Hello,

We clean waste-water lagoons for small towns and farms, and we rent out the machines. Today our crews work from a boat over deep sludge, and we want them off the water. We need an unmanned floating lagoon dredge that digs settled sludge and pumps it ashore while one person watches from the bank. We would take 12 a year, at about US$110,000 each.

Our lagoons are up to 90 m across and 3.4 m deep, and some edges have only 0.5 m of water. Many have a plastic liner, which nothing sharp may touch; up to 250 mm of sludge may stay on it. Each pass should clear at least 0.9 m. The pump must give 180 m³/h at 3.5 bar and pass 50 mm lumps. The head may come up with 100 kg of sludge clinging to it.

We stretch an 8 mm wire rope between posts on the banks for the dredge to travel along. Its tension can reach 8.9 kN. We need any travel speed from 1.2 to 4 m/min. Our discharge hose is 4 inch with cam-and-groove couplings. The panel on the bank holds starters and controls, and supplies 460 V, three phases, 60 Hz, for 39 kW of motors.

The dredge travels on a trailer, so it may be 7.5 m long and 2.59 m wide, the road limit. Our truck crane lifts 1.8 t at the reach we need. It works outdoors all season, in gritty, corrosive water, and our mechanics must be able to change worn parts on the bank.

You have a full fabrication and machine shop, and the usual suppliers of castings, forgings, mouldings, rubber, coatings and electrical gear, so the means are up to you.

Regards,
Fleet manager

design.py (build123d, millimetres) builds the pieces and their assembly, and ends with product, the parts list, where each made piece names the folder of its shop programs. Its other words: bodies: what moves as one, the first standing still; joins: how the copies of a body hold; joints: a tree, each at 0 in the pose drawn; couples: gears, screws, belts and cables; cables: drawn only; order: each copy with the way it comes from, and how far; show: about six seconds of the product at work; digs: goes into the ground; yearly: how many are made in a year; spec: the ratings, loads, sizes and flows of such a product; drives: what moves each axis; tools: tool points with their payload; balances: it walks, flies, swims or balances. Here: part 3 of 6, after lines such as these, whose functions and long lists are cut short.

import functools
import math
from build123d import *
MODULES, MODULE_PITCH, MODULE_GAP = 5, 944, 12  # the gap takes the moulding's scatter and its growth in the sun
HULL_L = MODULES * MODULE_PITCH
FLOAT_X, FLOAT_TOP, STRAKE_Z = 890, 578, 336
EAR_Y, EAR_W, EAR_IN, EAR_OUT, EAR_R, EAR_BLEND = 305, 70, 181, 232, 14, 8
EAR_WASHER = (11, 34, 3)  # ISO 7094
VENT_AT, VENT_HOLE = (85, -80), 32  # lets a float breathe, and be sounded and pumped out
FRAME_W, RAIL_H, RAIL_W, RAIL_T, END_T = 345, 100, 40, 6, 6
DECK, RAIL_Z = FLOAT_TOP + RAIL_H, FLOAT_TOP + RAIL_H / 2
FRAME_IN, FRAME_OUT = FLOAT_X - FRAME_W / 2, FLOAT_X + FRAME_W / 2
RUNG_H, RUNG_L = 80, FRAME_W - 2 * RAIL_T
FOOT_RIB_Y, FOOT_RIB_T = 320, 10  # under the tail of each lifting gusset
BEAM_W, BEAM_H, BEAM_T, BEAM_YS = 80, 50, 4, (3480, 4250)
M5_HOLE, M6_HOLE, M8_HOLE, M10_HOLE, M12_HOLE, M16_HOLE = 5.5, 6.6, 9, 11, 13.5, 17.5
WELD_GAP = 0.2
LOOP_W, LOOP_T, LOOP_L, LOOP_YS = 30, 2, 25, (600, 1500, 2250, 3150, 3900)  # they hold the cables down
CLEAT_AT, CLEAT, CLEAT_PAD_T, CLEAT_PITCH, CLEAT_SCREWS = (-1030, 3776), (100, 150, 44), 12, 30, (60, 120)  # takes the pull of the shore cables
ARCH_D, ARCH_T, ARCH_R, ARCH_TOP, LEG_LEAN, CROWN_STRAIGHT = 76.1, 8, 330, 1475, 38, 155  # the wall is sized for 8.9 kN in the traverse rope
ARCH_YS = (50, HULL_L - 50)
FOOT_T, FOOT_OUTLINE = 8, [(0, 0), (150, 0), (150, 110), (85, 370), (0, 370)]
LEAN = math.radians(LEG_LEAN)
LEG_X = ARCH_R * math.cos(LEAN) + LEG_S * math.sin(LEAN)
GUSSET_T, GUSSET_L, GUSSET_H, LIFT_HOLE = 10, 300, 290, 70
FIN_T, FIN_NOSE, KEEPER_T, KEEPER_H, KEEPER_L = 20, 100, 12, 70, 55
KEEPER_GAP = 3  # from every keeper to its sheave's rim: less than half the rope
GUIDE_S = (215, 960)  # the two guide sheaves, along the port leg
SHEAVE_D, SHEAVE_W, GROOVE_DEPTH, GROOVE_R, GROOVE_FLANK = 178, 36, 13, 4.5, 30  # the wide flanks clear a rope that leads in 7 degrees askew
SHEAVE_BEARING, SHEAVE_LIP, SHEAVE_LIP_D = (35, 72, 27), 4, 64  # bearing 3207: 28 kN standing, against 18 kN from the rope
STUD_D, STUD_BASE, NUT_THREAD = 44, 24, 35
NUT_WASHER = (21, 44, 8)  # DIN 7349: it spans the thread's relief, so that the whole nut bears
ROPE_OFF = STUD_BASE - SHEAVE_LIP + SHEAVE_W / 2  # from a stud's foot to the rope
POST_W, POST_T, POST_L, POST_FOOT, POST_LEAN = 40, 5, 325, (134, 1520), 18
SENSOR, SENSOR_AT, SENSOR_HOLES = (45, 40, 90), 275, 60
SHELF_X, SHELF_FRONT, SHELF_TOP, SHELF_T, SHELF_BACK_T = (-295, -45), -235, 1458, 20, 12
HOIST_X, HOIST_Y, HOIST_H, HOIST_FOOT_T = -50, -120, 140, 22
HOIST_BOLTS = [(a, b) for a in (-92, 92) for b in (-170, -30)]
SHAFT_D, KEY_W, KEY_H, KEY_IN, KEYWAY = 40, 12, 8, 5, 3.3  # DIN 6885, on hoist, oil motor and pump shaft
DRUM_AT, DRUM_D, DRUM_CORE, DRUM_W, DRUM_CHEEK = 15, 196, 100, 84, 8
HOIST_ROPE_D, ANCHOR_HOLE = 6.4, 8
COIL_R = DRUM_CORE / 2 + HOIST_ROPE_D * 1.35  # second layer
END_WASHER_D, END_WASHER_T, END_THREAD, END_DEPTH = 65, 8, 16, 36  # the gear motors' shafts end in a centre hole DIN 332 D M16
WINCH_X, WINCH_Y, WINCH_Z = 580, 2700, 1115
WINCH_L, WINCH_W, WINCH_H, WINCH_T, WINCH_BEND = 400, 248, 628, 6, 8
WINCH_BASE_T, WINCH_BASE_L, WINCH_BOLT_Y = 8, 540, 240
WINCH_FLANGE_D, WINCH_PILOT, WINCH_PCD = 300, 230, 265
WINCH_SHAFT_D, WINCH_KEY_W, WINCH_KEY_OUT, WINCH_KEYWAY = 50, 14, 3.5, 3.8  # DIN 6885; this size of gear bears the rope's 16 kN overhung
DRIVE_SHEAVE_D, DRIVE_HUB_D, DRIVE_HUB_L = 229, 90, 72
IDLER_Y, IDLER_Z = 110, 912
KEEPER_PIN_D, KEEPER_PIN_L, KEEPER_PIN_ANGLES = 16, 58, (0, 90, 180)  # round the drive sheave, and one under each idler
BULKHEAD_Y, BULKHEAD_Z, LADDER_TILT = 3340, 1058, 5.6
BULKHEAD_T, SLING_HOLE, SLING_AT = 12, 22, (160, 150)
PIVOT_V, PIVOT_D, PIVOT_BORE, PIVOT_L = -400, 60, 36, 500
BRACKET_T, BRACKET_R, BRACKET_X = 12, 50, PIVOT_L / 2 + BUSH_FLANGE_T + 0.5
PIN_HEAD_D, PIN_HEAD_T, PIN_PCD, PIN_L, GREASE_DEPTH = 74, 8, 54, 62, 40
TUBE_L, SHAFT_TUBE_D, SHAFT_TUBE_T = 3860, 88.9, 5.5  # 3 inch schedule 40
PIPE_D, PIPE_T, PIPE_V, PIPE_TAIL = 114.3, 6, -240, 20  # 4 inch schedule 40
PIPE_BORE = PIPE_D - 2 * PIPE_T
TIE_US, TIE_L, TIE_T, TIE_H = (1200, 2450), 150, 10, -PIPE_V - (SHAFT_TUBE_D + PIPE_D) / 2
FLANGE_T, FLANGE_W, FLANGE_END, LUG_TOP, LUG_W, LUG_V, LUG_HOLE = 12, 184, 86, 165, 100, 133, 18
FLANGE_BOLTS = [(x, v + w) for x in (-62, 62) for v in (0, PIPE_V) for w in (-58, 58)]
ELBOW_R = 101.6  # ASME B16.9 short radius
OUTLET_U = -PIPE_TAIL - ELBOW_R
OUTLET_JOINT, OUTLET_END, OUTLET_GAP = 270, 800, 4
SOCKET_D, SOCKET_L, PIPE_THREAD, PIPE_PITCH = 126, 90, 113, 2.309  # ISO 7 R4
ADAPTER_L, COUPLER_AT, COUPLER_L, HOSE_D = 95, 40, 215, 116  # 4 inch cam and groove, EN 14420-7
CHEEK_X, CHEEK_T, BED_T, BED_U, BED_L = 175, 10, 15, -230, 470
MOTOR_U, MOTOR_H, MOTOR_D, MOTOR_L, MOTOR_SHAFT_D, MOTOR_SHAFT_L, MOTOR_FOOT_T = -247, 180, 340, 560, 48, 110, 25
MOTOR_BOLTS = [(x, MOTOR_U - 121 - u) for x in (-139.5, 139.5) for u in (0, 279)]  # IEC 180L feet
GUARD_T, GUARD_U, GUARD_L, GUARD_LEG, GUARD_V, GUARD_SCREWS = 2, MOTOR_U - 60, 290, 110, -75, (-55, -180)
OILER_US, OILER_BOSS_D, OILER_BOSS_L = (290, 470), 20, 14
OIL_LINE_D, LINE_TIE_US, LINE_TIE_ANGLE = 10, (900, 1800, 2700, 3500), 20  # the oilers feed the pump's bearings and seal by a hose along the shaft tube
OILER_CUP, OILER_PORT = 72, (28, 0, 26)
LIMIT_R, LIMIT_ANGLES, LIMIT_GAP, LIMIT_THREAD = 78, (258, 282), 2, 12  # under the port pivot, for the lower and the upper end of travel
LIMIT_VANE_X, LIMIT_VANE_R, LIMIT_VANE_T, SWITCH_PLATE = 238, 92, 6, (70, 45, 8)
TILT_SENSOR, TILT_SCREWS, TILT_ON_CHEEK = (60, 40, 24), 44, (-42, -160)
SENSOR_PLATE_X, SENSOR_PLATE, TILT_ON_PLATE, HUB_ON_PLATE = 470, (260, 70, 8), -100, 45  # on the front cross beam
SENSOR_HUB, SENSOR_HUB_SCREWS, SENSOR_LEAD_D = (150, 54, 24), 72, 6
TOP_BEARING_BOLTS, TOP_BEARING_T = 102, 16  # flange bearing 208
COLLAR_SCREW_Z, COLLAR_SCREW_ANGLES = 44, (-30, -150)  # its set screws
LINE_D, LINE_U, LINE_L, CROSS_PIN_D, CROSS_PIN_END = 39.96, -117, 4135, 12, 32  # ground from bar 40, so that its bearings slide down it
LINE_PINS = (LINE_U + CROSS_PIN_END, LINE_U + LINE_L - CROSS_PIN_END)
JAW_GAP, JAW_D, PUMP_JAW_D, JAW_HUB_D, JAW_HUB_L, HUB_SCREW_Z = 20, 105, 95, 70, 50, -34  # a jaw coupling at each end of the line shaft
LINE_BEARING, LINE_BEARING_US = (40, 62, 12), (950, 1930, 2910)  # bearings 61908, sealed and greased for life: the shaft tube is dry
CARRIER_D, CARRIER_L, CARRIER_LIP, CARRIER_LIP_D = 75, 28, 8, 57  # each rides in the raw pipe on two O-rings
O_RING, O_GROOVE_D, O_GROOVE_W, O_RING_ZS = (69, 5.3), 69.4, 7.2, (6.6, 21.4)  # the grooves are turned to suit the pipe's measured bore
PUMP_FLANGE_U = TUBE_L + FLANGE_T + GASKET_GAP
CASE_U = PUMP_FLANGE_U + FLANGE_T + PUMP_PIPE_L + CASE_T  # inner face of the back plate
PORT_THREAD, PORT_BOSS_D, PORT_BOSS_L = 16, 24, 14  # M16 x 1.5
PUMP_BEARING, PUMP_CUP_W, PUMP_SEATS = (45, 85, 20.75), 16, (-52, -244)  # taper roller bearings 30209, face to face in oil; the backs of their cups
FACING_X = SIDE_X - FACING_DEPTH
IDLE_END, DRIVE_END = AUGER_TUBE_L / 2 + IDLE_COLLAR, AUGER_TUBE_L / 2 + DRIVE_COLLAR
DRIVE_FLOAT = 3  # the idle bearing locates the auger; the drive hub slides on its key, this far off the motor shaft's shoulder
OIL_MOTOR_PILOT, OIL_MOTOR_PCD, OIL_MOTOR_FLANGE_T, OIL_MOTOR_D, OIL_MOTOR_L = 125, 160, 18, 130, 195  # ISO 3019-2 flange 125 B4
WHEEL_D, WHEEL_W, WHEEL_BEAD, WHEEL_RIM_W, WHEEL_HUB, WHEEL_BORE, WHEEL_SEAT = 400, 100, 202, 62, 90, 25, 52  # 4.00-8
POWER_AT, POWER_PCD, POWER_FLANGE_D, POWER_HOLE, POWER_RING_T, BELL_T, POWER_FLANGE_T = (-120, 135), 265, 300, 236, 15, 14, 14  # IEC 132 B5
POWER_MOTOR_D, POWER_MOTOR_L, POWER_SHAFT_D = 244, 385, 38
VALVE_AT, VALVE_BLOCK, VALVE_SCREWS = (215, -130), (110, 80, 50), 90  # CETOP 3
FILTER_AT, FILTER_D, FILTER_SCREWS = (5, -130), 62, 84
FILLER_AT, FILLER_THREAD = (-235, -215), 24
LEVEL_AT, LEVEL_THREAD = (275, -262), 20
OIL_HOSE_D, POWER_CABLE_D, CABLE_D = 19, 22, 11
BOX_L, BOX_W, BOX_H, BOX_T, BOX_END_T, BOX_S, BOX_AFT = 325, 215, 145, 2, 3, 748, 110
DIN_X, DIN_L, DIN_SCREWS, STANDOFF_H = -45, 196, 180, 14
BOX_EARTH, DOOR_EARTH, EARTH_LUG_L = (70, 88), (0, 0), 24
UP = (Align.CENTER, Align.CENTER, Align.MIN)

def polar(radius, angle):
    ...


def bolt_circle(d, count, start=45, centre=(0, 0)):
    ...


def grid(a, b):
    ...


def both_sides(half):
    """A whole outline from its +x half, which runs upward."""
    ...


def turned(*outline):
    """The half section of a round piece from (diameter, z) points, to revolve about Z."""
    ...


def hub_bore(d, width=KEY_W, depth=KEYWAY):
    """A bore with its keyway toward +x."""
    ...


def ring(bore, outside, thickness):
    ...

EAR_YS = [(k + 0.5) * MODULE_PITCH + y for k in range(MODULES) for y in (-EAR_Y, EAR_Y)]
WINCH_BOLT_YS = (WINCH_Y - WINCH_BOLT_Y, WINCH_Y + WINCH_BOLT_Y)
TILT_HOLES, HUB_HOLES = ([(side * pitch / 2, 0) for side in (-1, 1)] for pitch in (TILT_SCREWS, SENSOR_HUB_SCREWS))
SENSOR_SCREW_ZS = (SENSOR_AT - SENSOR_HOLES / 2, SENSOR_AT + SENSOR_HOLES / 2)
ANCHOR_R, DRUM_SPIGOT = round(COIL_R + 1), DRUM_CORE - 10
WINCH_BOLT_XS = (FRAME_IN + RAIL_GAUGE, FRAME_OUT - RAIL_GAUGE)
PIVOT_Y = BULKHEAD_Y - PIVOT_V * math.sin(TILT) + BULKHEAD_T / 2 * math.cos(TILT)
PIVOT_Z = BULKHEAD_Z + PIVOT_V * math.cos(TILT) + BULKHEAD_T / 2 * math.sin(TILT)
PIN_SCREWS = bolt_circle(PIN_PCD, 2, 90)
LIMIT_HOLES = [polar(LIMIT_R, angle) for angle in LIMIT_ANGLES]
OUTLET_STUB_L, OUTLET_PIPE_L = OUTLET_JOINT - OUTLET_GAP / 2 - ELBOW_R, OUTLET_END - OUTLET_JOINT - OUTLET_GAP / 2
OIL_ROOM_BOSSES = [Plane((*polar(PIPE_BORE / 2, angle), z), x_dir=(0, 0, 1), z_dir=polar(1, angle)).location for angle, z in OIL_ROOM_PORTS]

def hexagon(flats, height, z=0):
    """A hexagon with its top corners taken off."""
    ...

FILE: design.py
def make_tube_plug(w, h, wall):
    with BuildPart() as plug:
        with BuildSketch():
            RectangleRounded(w, h, 2 * wall)
        extrude(amount=4)
        with BuildSketch():
            RectangleRounded(w - 2 * wall + 0.1, h - 2 * wall + 0.1, wall)
            RectangleRounded(w - 2 * wall - 5, h - 2 * wall - 5, wall / 2, mode=Mode.SUBTRACT)
        extrude(amount=-16)
    return plug.part


# ================================================================ bought: motors, gearing and couplings


def ribbed(d, depth, count, start, length, centre=(0, 0)):
    """The finned barrel of a motor."""
    with BuildPart(mode=Mode.PRIVATE) as barrel:
        with BuildSketch(Plane.XY.offset(start)):
            with Locations(centre):
                Circle(d / 2 - depth)
                with PolarLocations(d / 2 - depth, count):
                    Rectangle(2 * depth - d / 60, d / 55)
        extrude(amount=length)
    return barrel.part


def cowl(d, start, length, centre=(0, 0)):
    """A fan cowl with the rings of its air grille; it closes toward start + length."""
    way = math.copysign(1, length)
    end, edge = start + length, d / 9
    grille = [p for k in (0.66, 0.5, 0.34) for p in ((k * d, end), (k * d, end - 3 * way), ((k - 0.09) * d, end - 3 * way), ((k - 0.09) * d, end))]
    with BuildPart(mode=Mode.PRIVATE) as hood:
        revolve(turned((0, start), (d, start), (d, end), *grille, (0, end)), axis=Axis.Z)
        fillet(hood.edges().filter_by(GeomType.CIRCLE).filter_by(lambda e: e.radius > 0.49 * d and abs(e.center().Z - end) < 0.1), edge)
    return Pos(*centre) * hood.part


def block(centre, size, radius):
    with BuildPart(mode=Mode.PRIVATE) as box:
        with Locations(centre):
            Box(*size)
        fillet(box.edges(), radius)
    return box.part


def spigot(mouth, out, d, length=22):
    """A cable gland or hose union on a unit, from its mouth back into the unit."""
    return Plane(mouth, z_dir=out).location * Pos(0, 0, -length) * Solid.make_cylinder(d / 2, length)


def keyed_shaft(d, shoulder, end, back, width=KEY_W, proud=KEY_H - KEY_IN, tapped=False):
    """An output shaft along Z with its key toward +x; the part from back to shoulder lies in the unit."""
    way = math.copysign(1, end - shoulder)
    with BuildPart() as shaft:
        revolve(turned((0, back), (d + 10, back), (d + 10, shoulder - 3 * way), (d + 8, shoulder), (d, shoulder), (d, end - way), (d - 2, end), (0, end)), axis=Axis.Z)
        with BuildSketch(Plane.YZ):
            with Locations((0, (shoulder + end) / 2)):
                SlotOverall(abs(end - shoulder) - 10, width, rotation=90)
        extrude(amount=d / 2 + proud)
        if tapped:
            with Locations((0, 0, end)):
                Cylinder(END_THREAD / 2, 2 * END_DEPTH, mode=Mode.SUBTRACT)
    return shaft.part


def shaft_room(d, start, end):
    return turned((0, start), (d + 10.2, start), (d + 10.2, end), (0, end))


HOIST_MOTOR_AT, HOIST_BOX_AT, HOIST_GLAND = (0, -14), (55, 32, -315), ((84, -16, -345), (0, -1, 0))


def make_hoist_gearcase():
    with BuildPart() as case:
        add(block((0, -24, -105), (156, 204, 160), 14))
        with Locations((0, HOIST_FOOT_T / 2 - HOIST_H, -105)):
            Box(216, HOIST_FOOT_T, 200)
        with Locations(*[(side * 81, y, -72) for side in (-1, 1) for y in (-25, -50, -75, -100)]):  # cooling ribs
            Box(14, 9, 62)
        with BuildSketch(Plane.XY.offset(-168), Plane.XY.offset(-152)):  # the seams of the input cover
            with Locations((0, -24)):
                RectangleRounded(162, 210, 17)
        extrude(amount=7)
        with Locations(Location((0, 98, -160), (0, 0, 0))):  # eye bolt
            Torus(17, 5)
        revolve(turned((0, -30), (146, -30), (120, -4), (84, -4), (84, 4), (0, 4)), axis=Axis.Z)
        with Locations((*HOIST_MOTOR_AT, -200)):
            Cylinder(92, 34)
        revolve(shaft_room(SHAFT_D, -60, 4), axis=Axis.Z, mode=Mode.SUBTRACT)
        with Locations(*[Location((a, -HOIST_H, b), (90, 0, 0)) for a, b in HOIST_BOLTS]):
            Cylinder(7, 2 * HOIST_FOOT_T, mode=Mode.SUBTRACT)
    return case.part


def make_hoist_motor():
    with BuildPart() as motor:
        with Locations((*HOIST_MOTOR_AT, -227)):
            Cylinder(72, 20)
        add(ribbed(138, 9, 24, -237, -135, HOIST_MOTOR_AT))
        add(cowl(140, -372, -160, HOIST_MOTOR_AT))  # fan and spring-applied brake
        add(block(HOIST_BOX_AT, (96, 60, 110), 8))
        add(spigot(*HOIST_GLAND, 22))
    return motor.part


def make_hoist_shaft():
    return keyed_shaft(SHAFT_D, DRUM_AT, DRUM_AT + DRUM_W - 2, -60, tapped=True)


WINCH_FLANGE_T, WINCH_SHOULDER = 14, SHEAVE_W / 2 - ROPE_OFF - WINCH_T
WINCH_MOTOR_AT, WINCH_GLAND, WINCH_PICKUP = (0, -22), ((104, -85, 572), (0, -1, 0)), ((0, 135, 215), (0, 1, 0))


def make_traverse_gearcase():
    with BuildPart() as case:
        revolve(turned((0, -4), (WINCH_PILOT, -4), (WINCH_PILOT, 0), (WINCH_FLANGE_D, 0), (WINCH_FLANGE_D, WINCH_FLANGE_T), (170, WINCH_FLANGE_T), (170, 50), (230, 90), (230, 285),
                       (190, 325), (150, 325), (150, 345), (172, 345), (172, 420), (0, 420)), axis=Axis.Z)
        add(spigot(*WINCH_PICKUP, 16, 26))  # the speed pickup
        add(block((0, -28, 470), (170, 272, 104), 22))  # the first stage, with its speed variator
        with Locations(Location((0, 130, 465), (90, 0, 0))):
            Cylinder(30, 70)
        add(block((0, 200, 470), (80, 84, 115), 12))  # the variator's setting motor
        with Locations((0, 203, 595)):
            Cylinder(42, 140)
        revolve(shaft_room(WINCH_SHAFT_D, -4, 60), axis=Axis.Z, mode=Mode.SUBTRACT)
        with Locations(*bolt_circle(WINCH_PCD, 4)):
            Cylinder(12 / 2, WINCH_FLANGE_T, align=UP, mode=Mode.SUBTRACT)
    return case.part


def make_traverse_motor():
    with BuildPart() as motor:
        add(ribbed(158, 10, 24, 522, 95, WINCH_MOTOR_AT))
        add(cowl(160, 617, 115, WINCH_MOTOR_AT))
        add(block((95, -22, 572), (60, 90, 90), 8))
        add(spigot(*WINCH_GLAND, 22))
    return motor.part


def make_traverse_shaft():
    return keyed_shaft(WINCH_SHAFT_D, WINCH_SHOULDER, WINCH_SHOULDER - DRIVE_HUB_L + 2, 60, WINCH_KEY_W, WINCH_KEY_OUT, tapped=True)


MOTOR_BOX_AT, MOTOR_BOX, MOTOR_GLAND = (-205, 30, -165), (110, 160, 160), ((-222, -76, -125), (0, -1, 0))


def make_pump_motor():
    with BuildPart() as motor:
        revolve(turned((0, 0), (130, 0), (150, -14), (290, -30), (MOTOR_D - 14, -50), (MOTOR_D - 14, -72), (0, -72)), axis=Axis.Z)
        add(ribbed(MOTOR_D, 20, 40, -72, -340))
        add(cowl(MOTOR_D, -412, 412 - MOTOR_L))
        with Locations(*[(side * 132, MOTOR_FOOT_T / 2 - MOTOR_H, -260) for side in (-1, 1)]):
            Box(76, MOTOR_FOOT_T, 340)
        with Locations(*[(side * 104, -125, -245) for side in (-1, 1)]):
            Box(20, 64, 300)
        add(block(MOTOR_BOX_AT, MOTOR_BOX, 16))
        add(spigot(*MOTOR_GLAND, 38, 34))
        with Locations((-150, *MOTOR_BOX_AT[1:])):
            Box(30, 100, 100)
        with Locations(Location((0, MOTOR_D / 2 + 20, -240), (0, 90, 0))):  # lifting eye
            Torus(21, 6)
        revolve(shaft_room(MOTOR_SHAFT_D, -80, 0), axis=Axis.Z, mode=Mode.SUBTRACT)
        with Locations(*[Location((x, -MOTOR_H, u - MOTOR_U), (90, 0, 0)) for x, u in MOTOR_BOLTS]):
            Cylinder(14.5 / 2, 2 * MOTOR_FOOT_T, mode=Mode.SUBTRACT)
    return motor.part


def make_pump_motor_shaft():
    return keyed_shaft(MOTOR_SHAFT_D, 0, MOTOR_SHAFT_L, -80, 14, 3.5)


def jaw_hub(d, outside=JAW_D, start=0):
    with BuildPart() as hub:
        revolve(turned((0, -JAW_HUB_L), (d, -JAW_HUB_L), (d, -18), (outside, -18), (outside, 0), (0, 0)), axis=Axis.Z)
        with BuildSketch():
            with PolarLocations(0, 4, start):
                Polygon((0, 0), polar(outside, -15), polar(outside, 15), align=None)
            Circle(outside / 2, mode=Mode.INTERSECT)
            Circle(32, mode=Mode.SUBTRACT)
        extrude(amount=JAW_GAP - 2)
    return hub.part


def make_shaft_jaw_hub(outside=JAW_D):
    with BuildPart() as hub:
        add(jaw_hub(JAW_HUB_D, outside))
        Cylinder(SHAFT_D / 2, 2 * JAW_HUB_L, mode=Mode.SUBTRACT)
        with Locations(Location((0, 0, -CROSS_PIN_END), (90, 0, 0))):
            Cylinder(CROSS_PIN_D / 2, outside, mode=Mode.SUBTRACT)
    return hub.part


def make_pump_jaw_hub():
    with BuildPart() as hub:
        add(jaw_hub(JAW_HUB_D, PUMP_JAW_D, 45))
        extrude(hub_bore(SHAFT_D), amount=-JAW_HUB_L, mode=Mode.SUBTRACT)
        with Locations(Plane.YZ.shift_origin((0, 0, HUB_SCREW_Z))):
            Cylinder(8 / 2, JAW_HUB_D, align=UP, mode=Mode.SUBTRACT)
    return hub.part


def make_motor_jaw_hub():
    with BuildPart() as hub:
        add(jaw_hub(JAW_HUB_D + 15))
        extrude(hub_bore(MOTOR_SHAFT_D, 14, 3.8), amount=-JAW_HUB_L, mode=Mode.SUBTRACT)
    return hub.part


def make_jaw_spider(outside=JAW_D):
    with BuildPart() as spider:
        with BuildSketch():
            with PolarLocations(0, 8, 22.5):
                Polygon((0, 0), polar(outside, -7.5), polar(outside, 7.5), align=None)
            Circle(outside / 2, mode=Mode.INTERSECT)
            Circle(31.5)
            Circle(25, mode=Mode.SUBTRACT)
        extrude(amount=JAW_GAP)
    return spider.part


OIL_PORTS = [(OIL_MOTOR_D / 2 + 42, y, 120) for y in (-20, 20)]


OIL_SHAFT_BACK, OIL_COLLAR_D, OIL_COLLAR_L = 50, 60, 10


def make_oil_motor():
    with BuildPart() as motor:
        with BuildSketch():
            RectangleRounded(144, 144, 16)
            with Locations(*bolt_circle(OIL_MOTOR_PCD, 4)):
                Circle(M12_HOLE / 2, mode=Mode.SUBTRACT)
        extrude(amount=OIL_MOTOR_FLANGE_T)
        revolve(turned((0, -9), (OIL_MOTOR_PILOT, -9), (OIL_MOTOR_PILOT, 70), (OIL_MOTOR_D + 8, 70), (OIL_MOTOR_D + 8, 150), (OIL_MOTOR_D, 150), (OIL_MOTOR_D, OIL_MOTOR_L - 12),
                       (OIL_MOTOR_D - 24, OIL_MOTOR_L), (0, OIL_MOTOR_L)), axis=Axis.Z)
        add(block((OIL_MOTOR_D / 2, 0, 120), (44, 76, 70), 5))
        add([spigot(port, (1, 0, 0), 26) for port in OIL_PORTS])
        revolve(shaft_room(SHAFT_D, -9, OIL_SHAFT_BACK), axis=Axis.Z, mode=Mode.SUBTRACT)
        with Locations((0, 0, OIL_SHAFT_BACK - OIL_COLLAR_L)):
            Cylinder(OIL_COLLAR_D / 2 + 0.1, OIL_COLLAR_L, align=UP, mode=Mode.SUBTRACT)
    return motor.part


def make_oil_motor_shaft():
    shoulder = DRIVE_END + DRIVE_FLOAT - FACING_X
    with BuildPart() as shaft:
        add(keyed_shaft(SHAFT_D, shoulder, shoulder - 80, OIL_SHAFT_BACK))
        with Locations((0, 0, OIL_SHAFT_BACK - OIL_COLLAR_L)):
            Cylinder(OIL_COLLAR_D / 2, OIL_COLLAR_L, align=UP)
    return shaft.part


POWER_BOX_AT, POWER_GLAND = (0, 140, 150), ((0, 196, 150), (0, 1, 0))


def make_power_motor():
    with BuildPart() as motor:
        revolve(turned((0, -4), (230, -4), (230, 0), (POWER_FLANGE_D, 0), (POWER_FLANGE_D, POWER_FLANGE_T), (200, POWER_FLANGE_T), (200, 45), (POWER_MOTOR_D - 8, 62), (POWER_MOTOR_D - 8, 80), (0, 80)), axis=Axis.Z)
        add(ribbed(POWER_MOTOR_D - 4, 6, 44, 80, 190))
        add(cowl(POWER_MOTOR_D, 270, POWER_MOTOR_L - 270))
        add(block(POWER_BOX_AT, (110, 76, 110), 8))
        add(spigot(*POWER_GLAND, 22))
        revolve(shaft_room(POWER_SHAFT_D, -4, 60), axis=Axis.Z, mode=Mode.SUBTRACT)
        with Locations(*bolt_circle(POWER_PCD, 4)):
            Cylinder(7, POWER_FLANGE_T, align=UP, mode=Mode.SUBTRACT)
    return motor.part


def make_power_motor_shaft():
    return keyed_shaft(POWER_SHAFT_D, -4, -80, 60, 10, 3)


GEAR_PUMP_PORT = (62, 0, -205)


def make_gear_pump():
    """With its bell housing and suction strainer."""
    with BuildPart() as pump:
        revolve(turned((230.2, BELL_T), (POWER_FLANGE_D, BELL_T), (POWER_FLANGE_D, 0), (POWER_HOLE - 0.4, 0), (POWER_HOLE - 0.4, -10), (140, -150), (0, -150), (0, -140), (128, -140), (220, -8), (220, 8), (230.2, 8)), axis=Axis.Z)
        add(block((0, 0, -198), (96, 86, 104), 10))
        with Locations(Location((0, 0, GEAR_PUMP_PORT[2]), (0, 90, 0))):
            Cylinder(13, 2 * GEAR_PUMP_PORT[0])
        with Locations((-82, 0, -222)):
            Cylinder(28, 80)
        with Locations((0, 0, -160)):
            Cylinder(9.1, 40, mode=Mode.SUBTRACT)
        with Locations(*bolt_circle(POWER_PCD, 4)):
            Cylinder(7, BELL_T, align=UP, mode=Mode.SUBTRACT)
    return pump.part


def make_gear_pump_shaft():
    """With its jaw coupling."""
    with BuildPart() as shaft:
        revolve(turned((0, -180), (18, -180), (18, -135), (66, -135), (66, -110), (80, -110), (80, -66), (66, -66), (66, -20), (0, -20)), axis=Axis.Z)
        extrude(Plane.XY.offset(-20) * hub_bore(POWER_SHAFT_D, 10), amount=-47, mode=Mode.SUBTRACT)
    return shaft.part


VALVE_PORTS = [(x, -VALVE_BLOCK[1] / 2 - 18, 24) for x in (-22, 22)]
VALVE_FEED, VALVE_RETURN, VALVE_PLUG = ((0, 0, -22), (0, 0, -1)), ((-VALVE_BLOCK[0] / 2 - 18, 0, 24), (-1, 0, 0)), ((0, 58, 108), (0, 1, 0))

GAUGE_PORT, GAUGE_THREAD, GAUGE_DEPTH = (VALVE_BLOCK[0] / 2, -22, 24), 14, 13


def make_auger_valve():
    with BuildPart() as valve:
        Box(*VALVE_BLOCK, align=UP)
        add(block((0, 0, VALVE_BLOCK[2] + 21), (46, 72, 50), 4))
        with Locations(Location((0, 0, VALVE_BLOCK[2] + 25), (90, 0, 0))):  # the two coils
            Cylinder(21, 196)
        add(block((0, 0, VALVE_BLOCK[2] + 56), (40, 80, 28), 4))  # their terminal box
        add([spigot(port, (0, -1, 0), 24) for port in VALVE_PORTS] + [spigot(*VALVE_RETURN, 24, 20), spigot(*VALVE_FEED, 26, 24), spigot(*VALVE_PLUG, 20)])
        with Locations((-VALVE_SCREWS / 2, 0), (VALVE_SCREWS / 2, 0)):
            Cylinder(M6_HOLE / 2, VALVE_BLOCK[2], align=UP, mode=Mode.SUBTRACT)
        with Locations(Location(GAUGE_PORT, (0, 90, 0))):
            Hole(GAUGE_THREAD / 2, GAUGE_DEPTH)
    return valve.part


FILTER_EAR_T, FILTER_INLET = 10, ((FILTER_D / 2 + 18, 0, 24), (1, 0, 0))


def make_return_filter():
    with BuildPart() as canister:
        revolve(turned((0, -150), (FILTER_D - 10, -150), (FILTER_D - 10, 0), (FILTER_D, 0), (FILTER_D, 78), (FILTER_D - 12, 88), (0, 88)), axis=Axis.Z)
        with BuildSketch():
            SlotCenterToCenter(FILTER_SCREWS, 20, rotation=90)
            with Locations((0, -FILTER_SCREWS / 2), (0, FILTER_SCREWS / 2)):
                Circle(M6_HOLE / 2, mode=Mode.SUBTRACT)
        extrude(amount=FILTER_EAR_T)
        add(spigot(*FILTER_INLET, 24, 26))
    return canister.part


def make_filler_breather():
    with BuildPart() as filler:
        add(hexagon(32, 10))
        revolve(turned((0, -12), (FILLER_THREAD, -12), (FILLER_THREAD, 14), (48, 14), (48, 34), (40, 40), (0, 40)), axis=Axis.Z)
    return filler.part


# ================================================================ bought: fittings, rigging and wheels


def make_oiler_boss():
    return ring(12, OILER_BOSS_D, OILER_BOSS_L)


def make_oiler_base():
    """With a hose union to each side; a cap shuts the one that is spare."""
    with BuildPart() as base:
        add(hexagon(19, 14))
        revolve(turned((0, -12), (12, -12), (12, 14), (22, 14), (22, 40), (52, 50), (68, 60), (68, OILER_CUP), (0, OILER_CUP)), axis=Axis.Z)
        add(spigot(OILER_PORT, (1, 0, 0), 14, 2 * OILER_PORT[0]))
    return base.part


PORT_THREAD_L, FEED_MOUTH = 12, ((-30, 0, 18), (-1, 0, 0))


def make_port_boss():
    return ring(PORT_THREAD, PORT_BOSS_D, PORT_BOSS_L)


def port_stem():
    """The threaded end of a fitting, and the collar that presses its sealing ring."""
    return turned((0, -PORT_THREAD_L), (PORT_THREAD - 1.5, -PORT_THREAD_L), (PORT_THREAD, 1 - PORT_THREAD_L), (PORT_THREAD, 0), (21, 0), (21, 3), (0, 3))


def make_oil_plug():
    with BuildPart() as plug:
        revolve(port_stem(), axis=Axis.Z)
        add(hexagon(17, 6, 3))
    return plug.part


def make_sight_glass():
    with BuildPart() as glass:
        revolve(port_stem(), axis=Axis.Z)
        add(hexagon(21, 6, 3))
        with Locations((0, 0, 9)):
            Hole(7, 1.5)
    return glass.part


def make_feed_elbow():
    with BuildPart() as elbow:
        revolve(port_stem(), axis=Axis.Z)
        add(block((0, 0, 15), (19, 19, 25), 2))
        add(spigot(*FEED_MOUTH, 14))
    return elbow.part


def make_oiler_glass():
    with BuildPart() as glass:
        revolve(turned((62, 0), (68, 0), (78, 10), (78, 140), (66, 152), (24, 152), (24, 162), (0, 162), (0, 148), (64, 148), (72, 138), (72, 11)), axis=Axis.Z)
    return glass.part


def make_elbow():
    with BuildPart() as elbow:
        with BuildSketch():
            Circle(PIPE_D / 2)
            Circle(PIPE_BORE / 2, mode=Mode.SUBTRACT)
        revolve(axis=Axis((-ELBOW_R, 0, 0), (0, 1, 0)), revolution_arc=90)
    return elbow.part


NIPPLE_THREAD = OUTLET_JOINT - SOCKET_L / 2 - ELBOW_R  # where the thread starts on the stub


def make_outlet_stub():
    with BuildPart() as stub:
        revolve(turned((PIPE_BORE, 0), (PIPE_D, 0), (PIPE_D, NIPPLE_THREAD - 3), (PIPE_THREAD, NIPPLE_THREAD - 2), (PIPE_THREAD, OUTLET_STUB_L), (PIPE_BORE, OUTLET_STUB_L)), axis=Axis.Z)
    return stub.part


def make_pipe_socket():
    end, seat = SOCKET_L / 2, OUTLET_GAP / 2
    with BuildPart() as socket:
        revolve(turned((PIPE_THREAD, -end), (SOCKET_D - 3, -end), (SOCKET_D, 2 - end), (SOCKET_D, end - 2), (SOCKET_D - 3, end), (PIPE_D + WELD_GAP, end), (PIPE_D + WELD_GAP, seat), (PIPE_THREAD, seat)), axis=Axis.Z)
    return socket.part


def make_cam_adapter():
    with BuildPart() as adapter:
        revolve(turned((PIPE_BORE, 0), (PIPE_D, 0), (PIPE_D, 26), (130, 26), (130, 38), (119.5, 38), (119.5, 58), (110, 64), (110, 72), (119.5, 78), (119.5, ADAPTER_L), (PIPE_BORE, ADAPTER_L)), axis=Axis.Z)
    return adapter.part


def make_cam_coupler():
    seat = ADAPTER_L - COUPLER_AT
    with BuildPart() as coupler:
        revolve(turned((119.6, 0), (142, 0), (142, 14), (136, 14), (136, seat + 12), (116, seat + 26), (116, 118), (130, 118), (130, 142), (112, 146), (112, 170), (118, 170), (118, 184), (112, 184),
                       (112, 196), (118, 196), (118, COUPLER_L), (90, COUPLER_L), (90, seat + 20), (PIPE_BORE, seat), (119.6, seat)), axis=Axis.Z)
        for side in (-1, 1):  # cam levers, shut
            add(block((side * 75, 0, 26), (24, 30, 34), 5))
            add(block((side * 79, 0, 78), (10, 18, 100), 4))
    return coupler.part


CLAMP_H, CLAMP_PITCH = 30, 33


def make_hose_clamp():
    with BuildPart() as clamp:
        Box(30, 64, CLAMP_H, align=UP)
        fillet(clamp.edges().filter_by(Axis.X).group_by(Axis.Z)[-1], 5)
        Cylinder(M8_HOLE / 2, CLAMP_H, align=UP, mode=Mode.SUBTRACT)
        with Locations(*[Location((0, side * CLAMP_PITCH / 2, CLAMP_H / 2), (0, 90, 0)) for side in (-1, 1)]):
            Cylinder(OIL_HOSE_D / 2 + 0.25, 30, mode=Mode.SUBTRACT)
    return clamp.part


SHACKLE_GAP, SHACKLE_BAR, SHACKLE_PIN, SHACKLE_REACH = 21, 13, 16, 42


def make_shackle():
    """Its pin lies along Z; the bow rises along +y."""
    half = (SHACKLE_GAP + SHACKLE_BAR) / 2
    with BuildPart() as shackle:
        with BuildLine(Plane.YZ) as path:
            Line((0, -half), (SHACKLE_REACH, -half))
            ThreePointArc((SHACKLE_REACH, -half), (SHACKLE_REACH + half, 0), (SHACKLE_REACH, half))
            Line((SHACKLE_REACH, half), (0, half))
        with BuildSketch(Plane((0, 0, -half), z_dir=(0, 1, 0))):
            Circle(SHACKLE_BAR / 2 - 0.5)
        sweep(path=path.line)
        with Locations((0, 0, -half), (0, 0, half)):
            Cylinder(SHACKLE_PIN - 1, SHACKLE_BAR)
        Cylinder(SHACKLE_PIN / 2, 4 * half, mode=Mode.SUBTRACT)
    return shackle.part


SHACKLE_W = SHACKLE_GAP + 2 * SHACKLE_BAR


def make_shackle_pin():
    with BuildPart() as pin:
        revolve(turned((0, -SHACKLE_W), (SHACKLE_PIN - 2, -SHACKLE_W), (SHACKLE_PIN, 1 - SHACKLE_W), (SHACKLE_PIN, 0), (24, 0), (24, 5), (0, 5)), axis=Axis.Z)
        add(block((0, 0, 13), (22, 8, 22), 3))
    return pin.part


def make_rope_clip():
    with BuildPart() as clip:
        add(block((0, 0, 0), (34, 22, 18), 4))
        with Locations(*[Location((x, 12, 0), (90, 0, 0)) for x in (-10, 10)]):
            Cylinder(5.5, 16)
        with BuildSketch():  # the rope and its tail
            SlotCenterToCenter(HOIST_ROPE_D, HOIST_ROPE_D + 0.4, rotation=90)
        extrude(amount=9, both=True, mode=Mode.SUBTRACT)
    return clip.part


def make_grommet():
    seat, wall, lip = LOOP_W - 2 * LOOP_T, 1.2, 2
    with BuildPart() as grommet:
        with BuildSketch():
            RectangleRounded(seat, seat, LOOP_T)
        extrude(amount=LOOP_L / 2, both=True)
        with BuildSketch(Plane.XY.offset(LOOP_L / 2), Plane.XY.offset(-LOOP_L / 2 - lip)):
            RectangleRounded(seat + lip, seat + lip, 3)
        extrude(amount=lip)
        with BuildSketch():
            RectangleRounded(seat - 2 * wall, seat - 2 * wall, 3)
        extrude(amount=LOOP_L, both=True, mode=Mode.SUBTRACT)
    return grommet.part


def tied_at(tube_d, cable_d):
    return (tube_d + cable_d) / 2 + 0.5


def make_cable_tie(tube_d=ARCH_D, cable_d=CABLE_D):
    """Round a tube, with a cable on its +x side."""
    apart = tied_at(tube_d, cable_d)
    with BuildPart() as tie:
        with BuildSketch():
            for band, mode in ((1.5, Mode.ADD), (0, Mode.SUBTRACT)):
                leg, small = tube_d / 2 + band, cable_d / 2 + 0.3 + band
                slant = math.degrees(math.acos((leg - small) / apart))
                (x0, y0), (x1, y1) = polar(leg, slant), polar(small, slant)
                with BuildLine():
                    ThreePointArc((x0, y0), (-leg, 0), (x0, -y0))
                    Line((x0, -y0), (apart + x1, -y1))
                    ThreePointArc((apart + x1, -y1), (apart + small, 0), (apart + x1, y1))
                    Line((apart + x1, y1), (x0, y0))
                make_face(mode=mode)
        extrude(amount=3.8, both=True)
        with Locations((apart + cable_d / 2 + 4.5, 0)):
            Box(7, 10, 11)
    return tie.part


def make_cable_cleat():
    """Two halves with rubber liners, drawn shut; the cables run along x."""
    with BuildPart() as cleat:
        Box(*CLEAT, align=UP)
        fillet(cleat.edges().filter_by(Axis.Z), 8)
        with BuildSketch(Plane.YZ):
            with Locations((0, CLEAT[2] / 2)):
                with GridLocations(CLEAT_PITCH, 0, 3, 1):
                    Circle(POWER_CABLE_D / 2)
        extrude(amount=CLEAT[0], both=True, mode=Mode.SUBTRACT)
        with Locations(*[(x, y, CLEAT[2]) for x, y in grid(*CLEAT_SCREWS)]):
            Hole(M10_HOLE / 2)
    return cleat.part


def make_rope_coil():
    """The hoist rope as it lies on the drum, in two layers, with its end through the cheek."""
    width, turns = DRUM_W - 2 * DRUM_CHEEK, 10
    with BuildPart() as coil:
        with BuildSketch(Plane.XZ):
            with Locations((DRUM_CORE / 2, 0)):
                Rectangle(COIL_R - DRUM_CORE / 2, width, align=Align.MIN)
            with Locations(*[(COIL_R, (k + 0.5) * width / turns) for k in range(turns)]):
                Circle(HOIST_ROPE_D / 2)
        revolve(axis=Axis.Z)
        with Locations((ANCHOR_R, 0, width - 2)):
            Cylinder(HOIST_ROPE_D / 2, DRUM_CHEEK + 3, align=UP)
        with Locations((ANCHOR_R, 0, width + DRUM_CHEEK)):  # swaged stop
            Cylinder(6.5, 12, align=UP)
    return coil.part


def make_wheel_rim():
    half, bead = WHEEL_RIM_W / 2, WHEEL_BEAD
    side = [(WHEEL_SEAT, WHEEL_HUB / 2 - 1), (WHEEL_SEAT + 5, WHEEL_HUB / 2 - 1), (WHEEL_SEAT + 5, 2), (bead - 5, 2), (bead - 5, half + 2.5), (bead + 22, half + 2.5), (bead + 22, half), (bead, half)]
    with BuildPart() as rim:
        revolve(turned(*[(d, WHEEL_HUB / 2 + z) for d, z in side], *[(d, WHEEL_HUB / 2 - z) for d, z in side[::-1]]), axis=Axis.Z)
        with BuildSketch(Plane.XY.offset(WHEEL_HUB / 2)):  # the bolts that join its halves
            with PolarLocations(50, 4, 45):
                RegularPolygon(7.5, 6)
        extrude(amount=9, both=True)
    return rim.part


def make_wheel_bearings():
    with BuildPart() as bearings:
        revolve(turned((WHEEL_BORE, 0), (WHEEL_BORE + 8, 0), (WHEEL_BORE + 8, 1), (WHEEL_SEAT - 0.1, 1), (WHEEL_SEAT - 0.1, 16), (WHEEL_BORE + 5, 16), (WHEEL_BORE + 5, WHEEL_HUB - 16),
                       (WHEEL_SEAT - 0.1, WHEEL_HUB - 16), (WHEEL_SEAT - 0.1, WHEEL_HUB - 1), (WHEEL_BORE + 8, WHEEL_HUB - 1), (WHEEL_BORE + 8, WHEEL_HUB), (WHEEL_BORE, WHEEL_HUB)), axis=Axis.Z)
    return bearings.part

def make_tyre():
    middle, tall = (WHEEL_D + WHEEL_BEAD) / 4, (WHEEL_D - WHEEL_BEAD) / 2
    with BuildPart() as tyre:
        with BuildSketch(Plane.XZ):
            with Locations((middle, WHEEL_HUB / 2)):
                RectangleRounded(tall, WHEEL_W, 0.42 * tall)
            with Locations((WHEEL_BEAD / 2 + 8, WHEEL_HUB / 2)):
                Rectangle(16, WHEEL_RIM_W)
            with Locations(*[(WHEEL_BEAD / 2 + 4, WHEEL_HUB / 2 + side * WHEEL_RIM_W) for side in (-1, 1)]):  # room for the rim's flanges
                Rectangle(16, WHEEL_RIM_W, mode=Mode.SUBTRACT)
            with Locations(*[(WHEEL_D / 2 - 0.45 * k * k, WHEEL_HUB / 2 + 7 * k) for k in (-5, -3, -1, 1, 3, 5)]):  # tread grooves
                Rectangle(8, 2.5, mode=Mode.SUBTRACT)
        revolve(axis=Axis.Z)
    return tyre.part


# ================================================================ bought: electrics


SENSOR_PLUG = ((SENSOR[0] + 36, 0, -12), (1, 0, 0))


def make_end_sensor():
    with BuildPart() as sensor:
        add(block((SENSOR[0] / 2, 0, 0), SENSOR, 4))
        add(spigot(*SENSOR_PLUG, 18, 38))
        with Locations(*[Location((0, 0, z - SENSOR_AT), (0, 90, 0)) for z in SENSOR_SCREW_ZS]):
            Cylinder(5.5 / 2, SENSOR[0], align=UP, mode=Mode.SUBTRACT)
    return sensor.part


LIMIT_FACE_X = LIMIT_VANE_X + LIMIT_VANE_T + LIMIT_GAP
LIMIT_NUT_Z, LIMIT_PLUG = BRACKET_X + SWITCH_PLATE[2] - LIMIT_FACE_X, ((0, 0, 72), (0, 0, 1))


def make_limit_switch():
    """With its lock nut and plug; it looks along -z."""
    with BuildPart() as switch:
        Cylinder(LIMIT_THREAD / 2, 50, align=UP)
        add(hexagon(17, 4, LIMIT_NUT_Z))
        add(spigot(*LIMIT_PLUG, 14, 26))
    return switch.part


TILT_PLUG = ((TILT_SENSOR[0] / 2 + 24, 0, TILT_SENSOR[2] / 2), (1, 0, 0))


def sensor_case(size, holes, plugs):
    with BuildPart() as case:
        Box(*size, align=UP)
        fillet(case.edges().filter_by(Axis.Z), 5)
        add([spigot(*plug, 14, 26) for plug in plugs])
        with Locations(*holes):
            Cylinder(M5_HOLE / 2, size[2], align=UP, mode=Mode.SUBTRACT)
    return case.part


def make_tilt_sensor():
    return sensor_case(TILT_SENSOR, TILT_HOLES, [TILT_PLUG])


HUB_FORE, HUB_AFT = ([((x, side * (SENSOR_HUB[1] / 2 + 24), SENSOR_HUB[2] / 2), (0, side, 0)) for x in (-54, -18, 18, 54)] for side in (-1, 1))
HUB_TRUNK = ((SENSOR_HUB[0] / 2 + 24, 0, SENSOR_HUB[2] / 2), (1, 0, 0))


def make_sensor_hub():
    return sensor_case(SENSOR_HUB, HUB_HOLES, [*HUB_FORE, *HUB_AFT, HUB_TRUNK])


LEVEL_PLUG, PRESSURE_PLUG = ((34, 0, 32), (1, 0, 0)), ((0, 0, 84), (0, 0, 1))


def make_level_switch():
    """Its float rides on the stem, 40 under the oil's level."""
    with BuildPart() as switch:
        add(hexagon(27, 10))
        revolve(turned((0, -150), (8, -150), (8, -130), (18, -130), (18, -100), (8, -100), (8, -12), (LEVEL_THREAD, -12), (LEVEL_THREAD, 44), (0, 44)), axis=Axis.Z)
        add(spigot(*LEVEL_PLUG, 14, 30))
    return switch.part


def make_pressure_switch():
    with BuildPart() as switch:
        add(hexagon(24, 12))
        revolve(turned((0, 1 - GAUGE_DEPTH), (GAUGE_THREAD, 1 - GAUGE_DEPTH), (GAUGE_THREAD, 12), (23, 12), (23, 60), (0, 60)), axis=Axis.Z)
        add(spigot(*PRESSURE_PLUG, 14, 26))
    return switch.part


GLANDS = {32: (36, 36, POWER_CABLE_D), 20: (24, 28, CABLE_D)}  # thread: across flats, height, cable


def make_gland(thread):
    flats, height, cable = GLANDS[thread]
    with BuildPart() as gland:
        add(hexagon(flats, 6))
        add(hexagon(flats, 0.4 * height, 9))
        revolve(turned((0, -11), (thread, -11), (thread, 9), (0.94 * flats, 9), (0.94 * flats, 0.8 * height), (cable + 4, height), (0, height)), axis=Axis.Z)
        Cylinder(cable / 2 + 0.25, 3 * height, mode=Mode.SUBTRACT)
    return gland.part


def make_gland_nut(thread):
    with BuildPart() as nut:
        add(hexagon(GLANDS[thread][0] + 2, 6))
        Cylinder(thread / 2, 6, align=UP, mode=Mode.SUBTRACT)
    return nut.part


def make_din_rail():
    with BuildPart() as rail:
        with BuildSketch(Plane.XZ):  # EN 60715, 35 x 7.5
            half = [(13.5, 0), (13.5, 6.5), (17.5, 6.5), (17.5, 7.5), (12.5, 7.5), (12.5, 1)]
            Polygon(*both_sides(half), align=None)
        extrude(amount=DIN_L / 2, both=True)
        with Locations((0, -DIN_SCREWS / 2), (0, DIN_SCREWS / 2)):
            Cylinder(4.5 / 2, 4, mode=Mode.SUBTRACT)
    return rail.part


TERMINAL_L, TERMINAL_H, TERMINAL_ENTRY = 56, 48, 28
POWER_TERMINALS, SMALL_TERMINALS, EARTH_TERMINALS = (5, 12), (17, 5.2), (4, 5.2)  # ways, pitch


def make_terminals(ways, pitch):
    with BuildPart() as row:
        with BuildSketch(Plane.XZ):  # the foot grips the rail's edges
            Polygon(*both_sides([(17.5, 7.5), (17.5, 3), (22, 3), (TERMINAL_L / 2, 12), (TERMINAL_L / 2, 38), (18, TERMINAL_H)]), align=None)
        extrude(amount=ways * pitch / 2, both=True)
        with Locations((0, 0, TERMINAL_H)):
            with GridLocations(22, pitch, 2, ways):
                Cylinder(0.34 * pitch, 10, mode=Mode.SUBTRACT)
    return row.part


def make_earth_lug():
    """A ring terminal; its wire leaves along +x."""
    with BuildPart() as lug:
        with BuildSketch():
            Circle(5)
            Rectangle(EARTH_LUG_L - 6, 6, align=(Align.MIN, Align.CENTER))
            Circle(5.3 / 2, mode=Mode.SUBTRACT)
        extrude(amount=1)
        add(spigot((EARTH_LUG_L, 0, 3.5), (1, 0, 0), 7.5, 12))
    return lug.part


def make_stop_button():
    with BuildPart() as button:
        revolve(turned((0, -13), (22, -13), (22, 0), (29.5, 0), (29.5, 11), (18, 11), (18, 20), (40, 20), (40, 39), (0, 39)), axis=Axis.Z)
        fillet(button.edges().group_by(Axis.Z)[-1], 9)
    return button.part


def make_stop_contacts():
    """With the ring that screws on behind the wall."""
    with BuildPart() as contacts:
        revolve(turned((22, -BOX_T), (29, -BOX_T), (29, -19), (0, -19), (0, -14), (22, -14)), axis=Axis.Z)
        with Locations((0, 0, -33)):
            Box(20, 38, 28)
    return contacts.part


# ================================================================ where the pieces go

SIDES = (-1, 1)  # starboard, port


def frame(origin, z, x=None):
    return Plane(origin, x_dir=x, z_dir=z).location


def across(x, y, z, side=1):
    """Z athwartships, X aft."""
    return frame((x, y, z), (side, 0, 0), (0, 1, 0))


def at(place, x=0, y=0, z=0):
    return [round(v, 2) for v in (place * Pos(x, y, z)).position]


def way(place, x=0, y=0, z=0):
    return [round(v, 6) for v in (place * Pos(x, y, z)).position - place.position]


def on(place, points, z=0):
    return [place * Pos(x, y, z) for x, y in points]


def lifted(places, z):
    return [place * Pos(0, 0, z) for place in places]


FLIP, EDGEWISE, CROSSWISE = Rot(180, 0, 0), Rot(0, -90, 0), Rot(90, 0, 0)

# hull
MIDDLE_FLOATS = [Pos(side * FLOAT_X, (k + 0.5) * MODULE_PITCH) for side in SIDES for k in range(MODULES - 1)]
END_FLOATS = [Pos(side * FLOAT_X, HULL_L - MODULE_PITCH / 2) * Rot(0, 0, 180) for side in SIDES]
VENTS = [place * Pos(*VENT_AT, FLOAT_TOP) for place in MIDDLE_FLOATS + END_FLOATS]
RAIL_BACKS = [(side * FLOAT_X + out * FRAME_W / 2, out) for side in SIDES for out in (-side, side)]  # inner and outer rail of each frame
RAILS = [frame((x, END_T, RAIL_Z), (0, 1, 0), (0, 0, -out)) for x, out in RAIL_BACKS]
EARS = [across(x, y, RAIL_Z, out) for x, out in RAIL_BACKS for y in EAR_YS]
EAR_LINERS, EAR_WASHERS, EAR_BOLTS = (lifted(EARS, x - FRAME_W / 2) for x in (EAR_IN, EAR_OUT, EAR_OUT + EAR_WASHER[2]))
EAR_NUTS = [place * Pos(0, 0, -RAIL_T) * FLIP for place in EARS]
RUNGS = [frame((side * FLOAT_X - RUNG_L / 2, k * MODULE_PITCH, RAIL_Z), (1, 0, 0), (0, 0, -1)) for side in SIDES for k in range(1, MODULES)]
FOOT_RIBS = [Pos(side * FLOAT_X, y + FOOT_RIB_T / 2, RAIL_Z) * CROSSWISE for y in (FOOT_RIB_Y, HULL_L - FOOT_RIB_Y) for side in SIDES]
FRAME_ENDS = [frame((side * FLOAT_X, y, RAIL_Z), (0, out, 0), (1, 0, 0)) for y, out in ((END_T, -1), (HULL_L - END_T, 1)) for side in SIDES]
BEAMS = [across(-FRAME_OUT, y, DECK + BEAM_H / 2) for y in BEAM_YS]
BEAM_PLUGS = [across(side * FRAME_OUT, y, DECK + BEAM_H / 2, side) for y in BEAM_YS for side in SIDES]
CABLE_X, BEAM_TOP, MOTOR_CABLE_X = FRAME_IN + RAIL_W / 2, DECK + BEAM_H, -640
RAIL_LOOPS = [frame((side * CABLE_X, y, DECK + LOOP_W / 2), (0, 1, 0), (0, 0, 1)) for side in SIDES for y in LOOP_YS]
CROSS_LOOPS = [frame((x, BEAM_YS[1], BEAM_TOP + LOOP_W / 2), (1, 0, 0), (0, 0, 1)) for x in (-250, 150, 500)]
LOOPS = [*RAIL_LOOPS, *CROSS_LOOPS, frame((MOTOR_CABLE_X, BEAM_YS[0], BEAM_TOP + LOOP_W / 2), (0, 1, 0), (0, 0, 1))]
CLEAT_PAD = Pos(*CLEAT_AT, DECK)
CLEAT_BOLTS = on(CLEAT_PAD, grid(*CLEAT_SCREWS), CLEAT_PAD_T + CLEAT[2])
SENSOR_SEAT = Pos(SENSOR_PLATE_X, BEAM_YS[0], BEAM_TOP)
HUB = SENSOR_SEAT * Pos(HUB_ON_PLATE, 0, SENSOR_PLATE[2])
HUB_SCREWS = on(HUB, HUB_HOLES, SENSOR_HUB[2])

# arches
CORNERS = [(side, y, inward) for y, inward in zip(ARCH_YS, (1, -1)) for side in SIDES]
FOOT_PLATES = [frame((side * FRAME_IN, 0 if inward > 0 else HULL_L, DECK + FOOT_T * (side * inward < 0)), (0, 0, side * inward), (side, 0, 0)) for side, _, inward in CORNERS]
LEGS = [frame((side * LEG_X, y, DECK + FOOT_T), (-side * math.sin(LEAN), 0, math.cos(LEAN)), (side * math.cos(LEAN), 0, math.sin(LEAN))) for side, y, _ in CORNERS]
GUSSETS = [leg * frame((0, 0, 0), (side * inward, 0, 0), (0, side * inward, 0)) * Pos(0, 0, -GUSSET_T / 2) for leg, (side, _, inward) in zip(LEGS, CORNERS)]
CROWNS = [Pos(0, y, ARCH_TOP - ARCH_R) * CROSSWISE for y in ARCH_YS]
FINS = lifted(CROWNS, -FIN_T / 2)
KEEPERS = [leg * Pos(ARCH_D / 2, KEEPER_T / 2, GUIDE_S[0] - SHEAVE_D / 2 - KEEPER_GAP - KEEPER_L) * CROSSWISE for leg in LEGS[1::2]]
LEG_TIES = [leg * Pos(0, 0, s) * Rot(0, 0, turn) for leg, turn in zip(LEGS, (65, 90)) for s in (400, 640)]
GUIDE_STUDS = [leg * frame((ARCH_D / 2, 0, s), (1, 0, 0), (0, 0, 1)) for leg in LEGS[1::2] for s in GUIDE_S]
IDLER_STUDS = [across(WINCH_X, WINCH_Y + side * IDLER_Y, IDLER_Z, -1) for side in SIDES]
STUDS = GUIDE_STUDS + IDLER_STUDS
SHEAVES, SHEAVE_BEARINGS, SHEAVE_CLIPS = lifted(STUDS, STUD_BASE - SHEAVE_LIP), lifted(STUDS, STUD_BASE), lifted(STUDS, STUD_BASE + SHEAVE_BEARING[2])
SHEAVE_NUTS = lifted(SHEAVE_CLIPS, NUT_WASHER[2])
POST = Pos(POST_FOOT[0], ARCH_YS[0] + (FIN_T + POST_W) / 2, POST_FOOT[1]) * Rot(0, POST_LEAN, 0)
END_SENSOR = POST * Pos(POST_W / 2, 0, SENSOR_AT)
SENSOR_SCREWS = [POST * frame((POST_W / 2 + SENSOR[0], 0, z), (1, 0, 0)) for z in SENSOR_SCREW_ZS]

# hoist and traverse winch
HOIST = across(HOIST_X, HOIST_Y, SHELF_TOP + HOIST_H)
HOIST_SCREWS = [Pos(HOIST_X + b, HOIST_Y + a, SHELF_TOP + HOIST_FOOT_T) for a, b in HOIST_BOLTS]
DRUM = HOIST * Pos(0, 0, DRUM_AT)
DRUM_CHEEKS = [DRUM, DRUM * Pos(0, 0, DRUM_W - DRUM_CHEEK)]
WINCH = across(WINCH_X + WINCH_T, WINCH_Y, WINCH_Z)
WINCH_BASE_BOLTS = [Pos(x, y, DECK + WINCH_BASE_T) for x in WINCH_BOLT_XS for y in WINCH_BOLT_YS]
WINCH_BASE_NUTS = [place * Pos(0, 0, -WINCH_BASE_T - RAIL_T) * FLIP for place in WINCH_BASE_BOLTS]
WINCH_SCREWS = on(WINCH * FLIP, bolt_circle(WINCH_PCD, 4), WINCH_T)
DRIVE_SHEAVE = WINCH * Pos(0, 0, WINCH_SHOULDER) * FLIP
KEEPER_PINS = [across(WINCH_X, WINCH_Y + y, z, -1) * Pos(*polar((d + KEEPER_PIN_D) / 2 + KEEPER_GAP, -angle))
               for y, z, d, angle in [*[(0, WINCH_Z, DRIVE_SHEAVE_D, a) for a in KEEPER_PIN_ANGLES], *[(side * IDLER_Y, IDLER_Z, SHEAVE_D, 270) for side in SIDES]]]
END_WASHERS = [DRUM * Pos(0, 0, DRUM_W), DRIVE_SHEAVE * Pos(0, 0, DRIVE_HUB_L)]
END_SCREWS = lifted(END_WASHERS, END_WASHER_T)

# ladder
LADDER = Pos(0, BULKHEAD_Y, BULKHEAD_Z) * Rot(90 + LADDER_TILT, 0, 0)


def down(u, x=0, v=0):
    return LADDER * Pos(x, v, u)


BRACKETS = [across(x, PIVOT_Y, PIVOT_Z) for x in (-BRACKET_X - BRACKET_T, BRACKET_X)]
BUSHES = [across(side * PIVOT_L / 2, PIVOT_Y, PIVOT_Z, side) for side in SIDES]
PIVOT_PINS = [across(side * (BRACKET_X + BRACKET_T), PIVOT_Y, PIVOT_Z, side) for side in SIDES]
PIVOT_SCREWS = [place for pin in PIVOT_PINS for place in on(pin, PIN_SCREWS, PIN_HEAD_T)]
LIMIT_SWITCHES = on(across(LIMIT_FACE_X, PIVOT_Y, PIVOT_Z), LIMIT_HOLES)
TIES = [down(u, TIE_T / 2, -(SHAFT_TUBE_D + TIE_H) / 2) * EDGEWISE for u in TIE_US]
HOSE_CLAMPS = lifted(TIES, TIE_T)
CHEEKS = [down(0, x) * EDGEWISE for x in (CHEEK_T - CHEEK_X, CHEEK_X)]
GUARD_BOLTS = [LADDER * frame((side * (CHEEK_X + GUARD_T), GUARD_V, u), (side, 0, 0)) for side in SIDES for u in GUARD_SCREWS]
TILT_SENSORS = [LADDER * frame((CHEEK_X, TILT_ON_CHEEK[1], TILT_ON_CHEEK[0]), (1, 0, 0), (0, -1, 0)), SENSOR_SEAT * Pos(TILT_ON_PLATE, 0, SENSOR_PLATE[2]) * Rot(0, 0, 90)]
TILT_BOLTS = [place for sensor in TILT_SENSORS for place in on(sensor, TILT_HOLES, TILT_SENSOR[2])]
MOTOR_SCREWS = [down(u, x, -MOTOR_H - BED_T) * CROSSWISE for x, u in MOTOR_BOLTS]
MOTOR_NUTS = [place * Pos(0, 0, -BED_T - MOTOR_FOOT_T) * FLIP for place in MOTOR_SCREWS]
OUTLET = down(OUTLET_U, 0, PIPE_V) * EDGEWISE
OILER_BOSSES = [LADDER * frame((0, SHAFT_TUBE_D / 2, u), (0, 1, 0), (0, 0, 1)) for u in OILER_US]
OILERS = lifted(OILER_BOSSES, OILER_BOSS_L)
LINE_TIES = [down(u) * Rot(0, 0, LINE_TIE_ANGLE) for u in LINE_TIE_US]
TOP_BEARING = down(-BULKHEAD_T) * FLIP
TOP_BEARING_SCREWS = on(TOP_BEARING, grid(TOP_BEARING_BOLTS, TOP_BEARING_BOLTS), TOP_BEARING_T)
COLLAR_SCREWS = [TOP_BEARING * frame((*polar(LINE_D / 2 + 8, angle), COLLAR_SCREW_Z), (*polar(1, angle), 0)) for angle in COLLAR_SCREW_ANGLES]
CARRIERS = [down(u - CARRIER_L / 2) for u in LINE_BEARING_US]
LINE_BEARINGS, CARRIER_RINGS = lifted(CARRIERS, CARRIER_LIP), [place * Pos(0, 0, z) for place in CARRIERS for z in O_RING_ZS]
PILOT, LINE_FOOT = down(TUBE_L), down(LINE_U + LINE_L)
LINE_CROSS_PINS = [LADDER * frame((0, 0, u), (0, 1, 0)) for u in LINE_PINS]
SHACKLE = down(TUBE_L + FLANGE_T / 2, 0, LUG_V + (LUG_HOLE - SHACKLE_PIN) / 2)

# pump
CASE = down(CASE_U)
BEARING_PIPE = down(PUMP_FLANGE_U + FLANGE_T)
PUMP_BOSSES = [BEARING_PIPE * place for place in OIL_ROOM_BOSSES]
OIL_FILLER, OIL_FEED, OIL_DRAIN = lifted(PUMP_BOSSES, PORT_BOSS_L)
PUMP_BOLTS = on(down(TUBE_L) * FLIP, [(x, -v) for x, v in FLANGE_BOLTS])
PUMP_NUTS = on(down(PUMP_FLANGE_U + FLANGE_T), FLANGE_BOLTS)
PUMP_BEARINGS = [CASE * Pos(0, 0, PUMP_SEATS[0]) * FLIP, CASE * Pos(0, 0, PUMP_SEATS[1])]
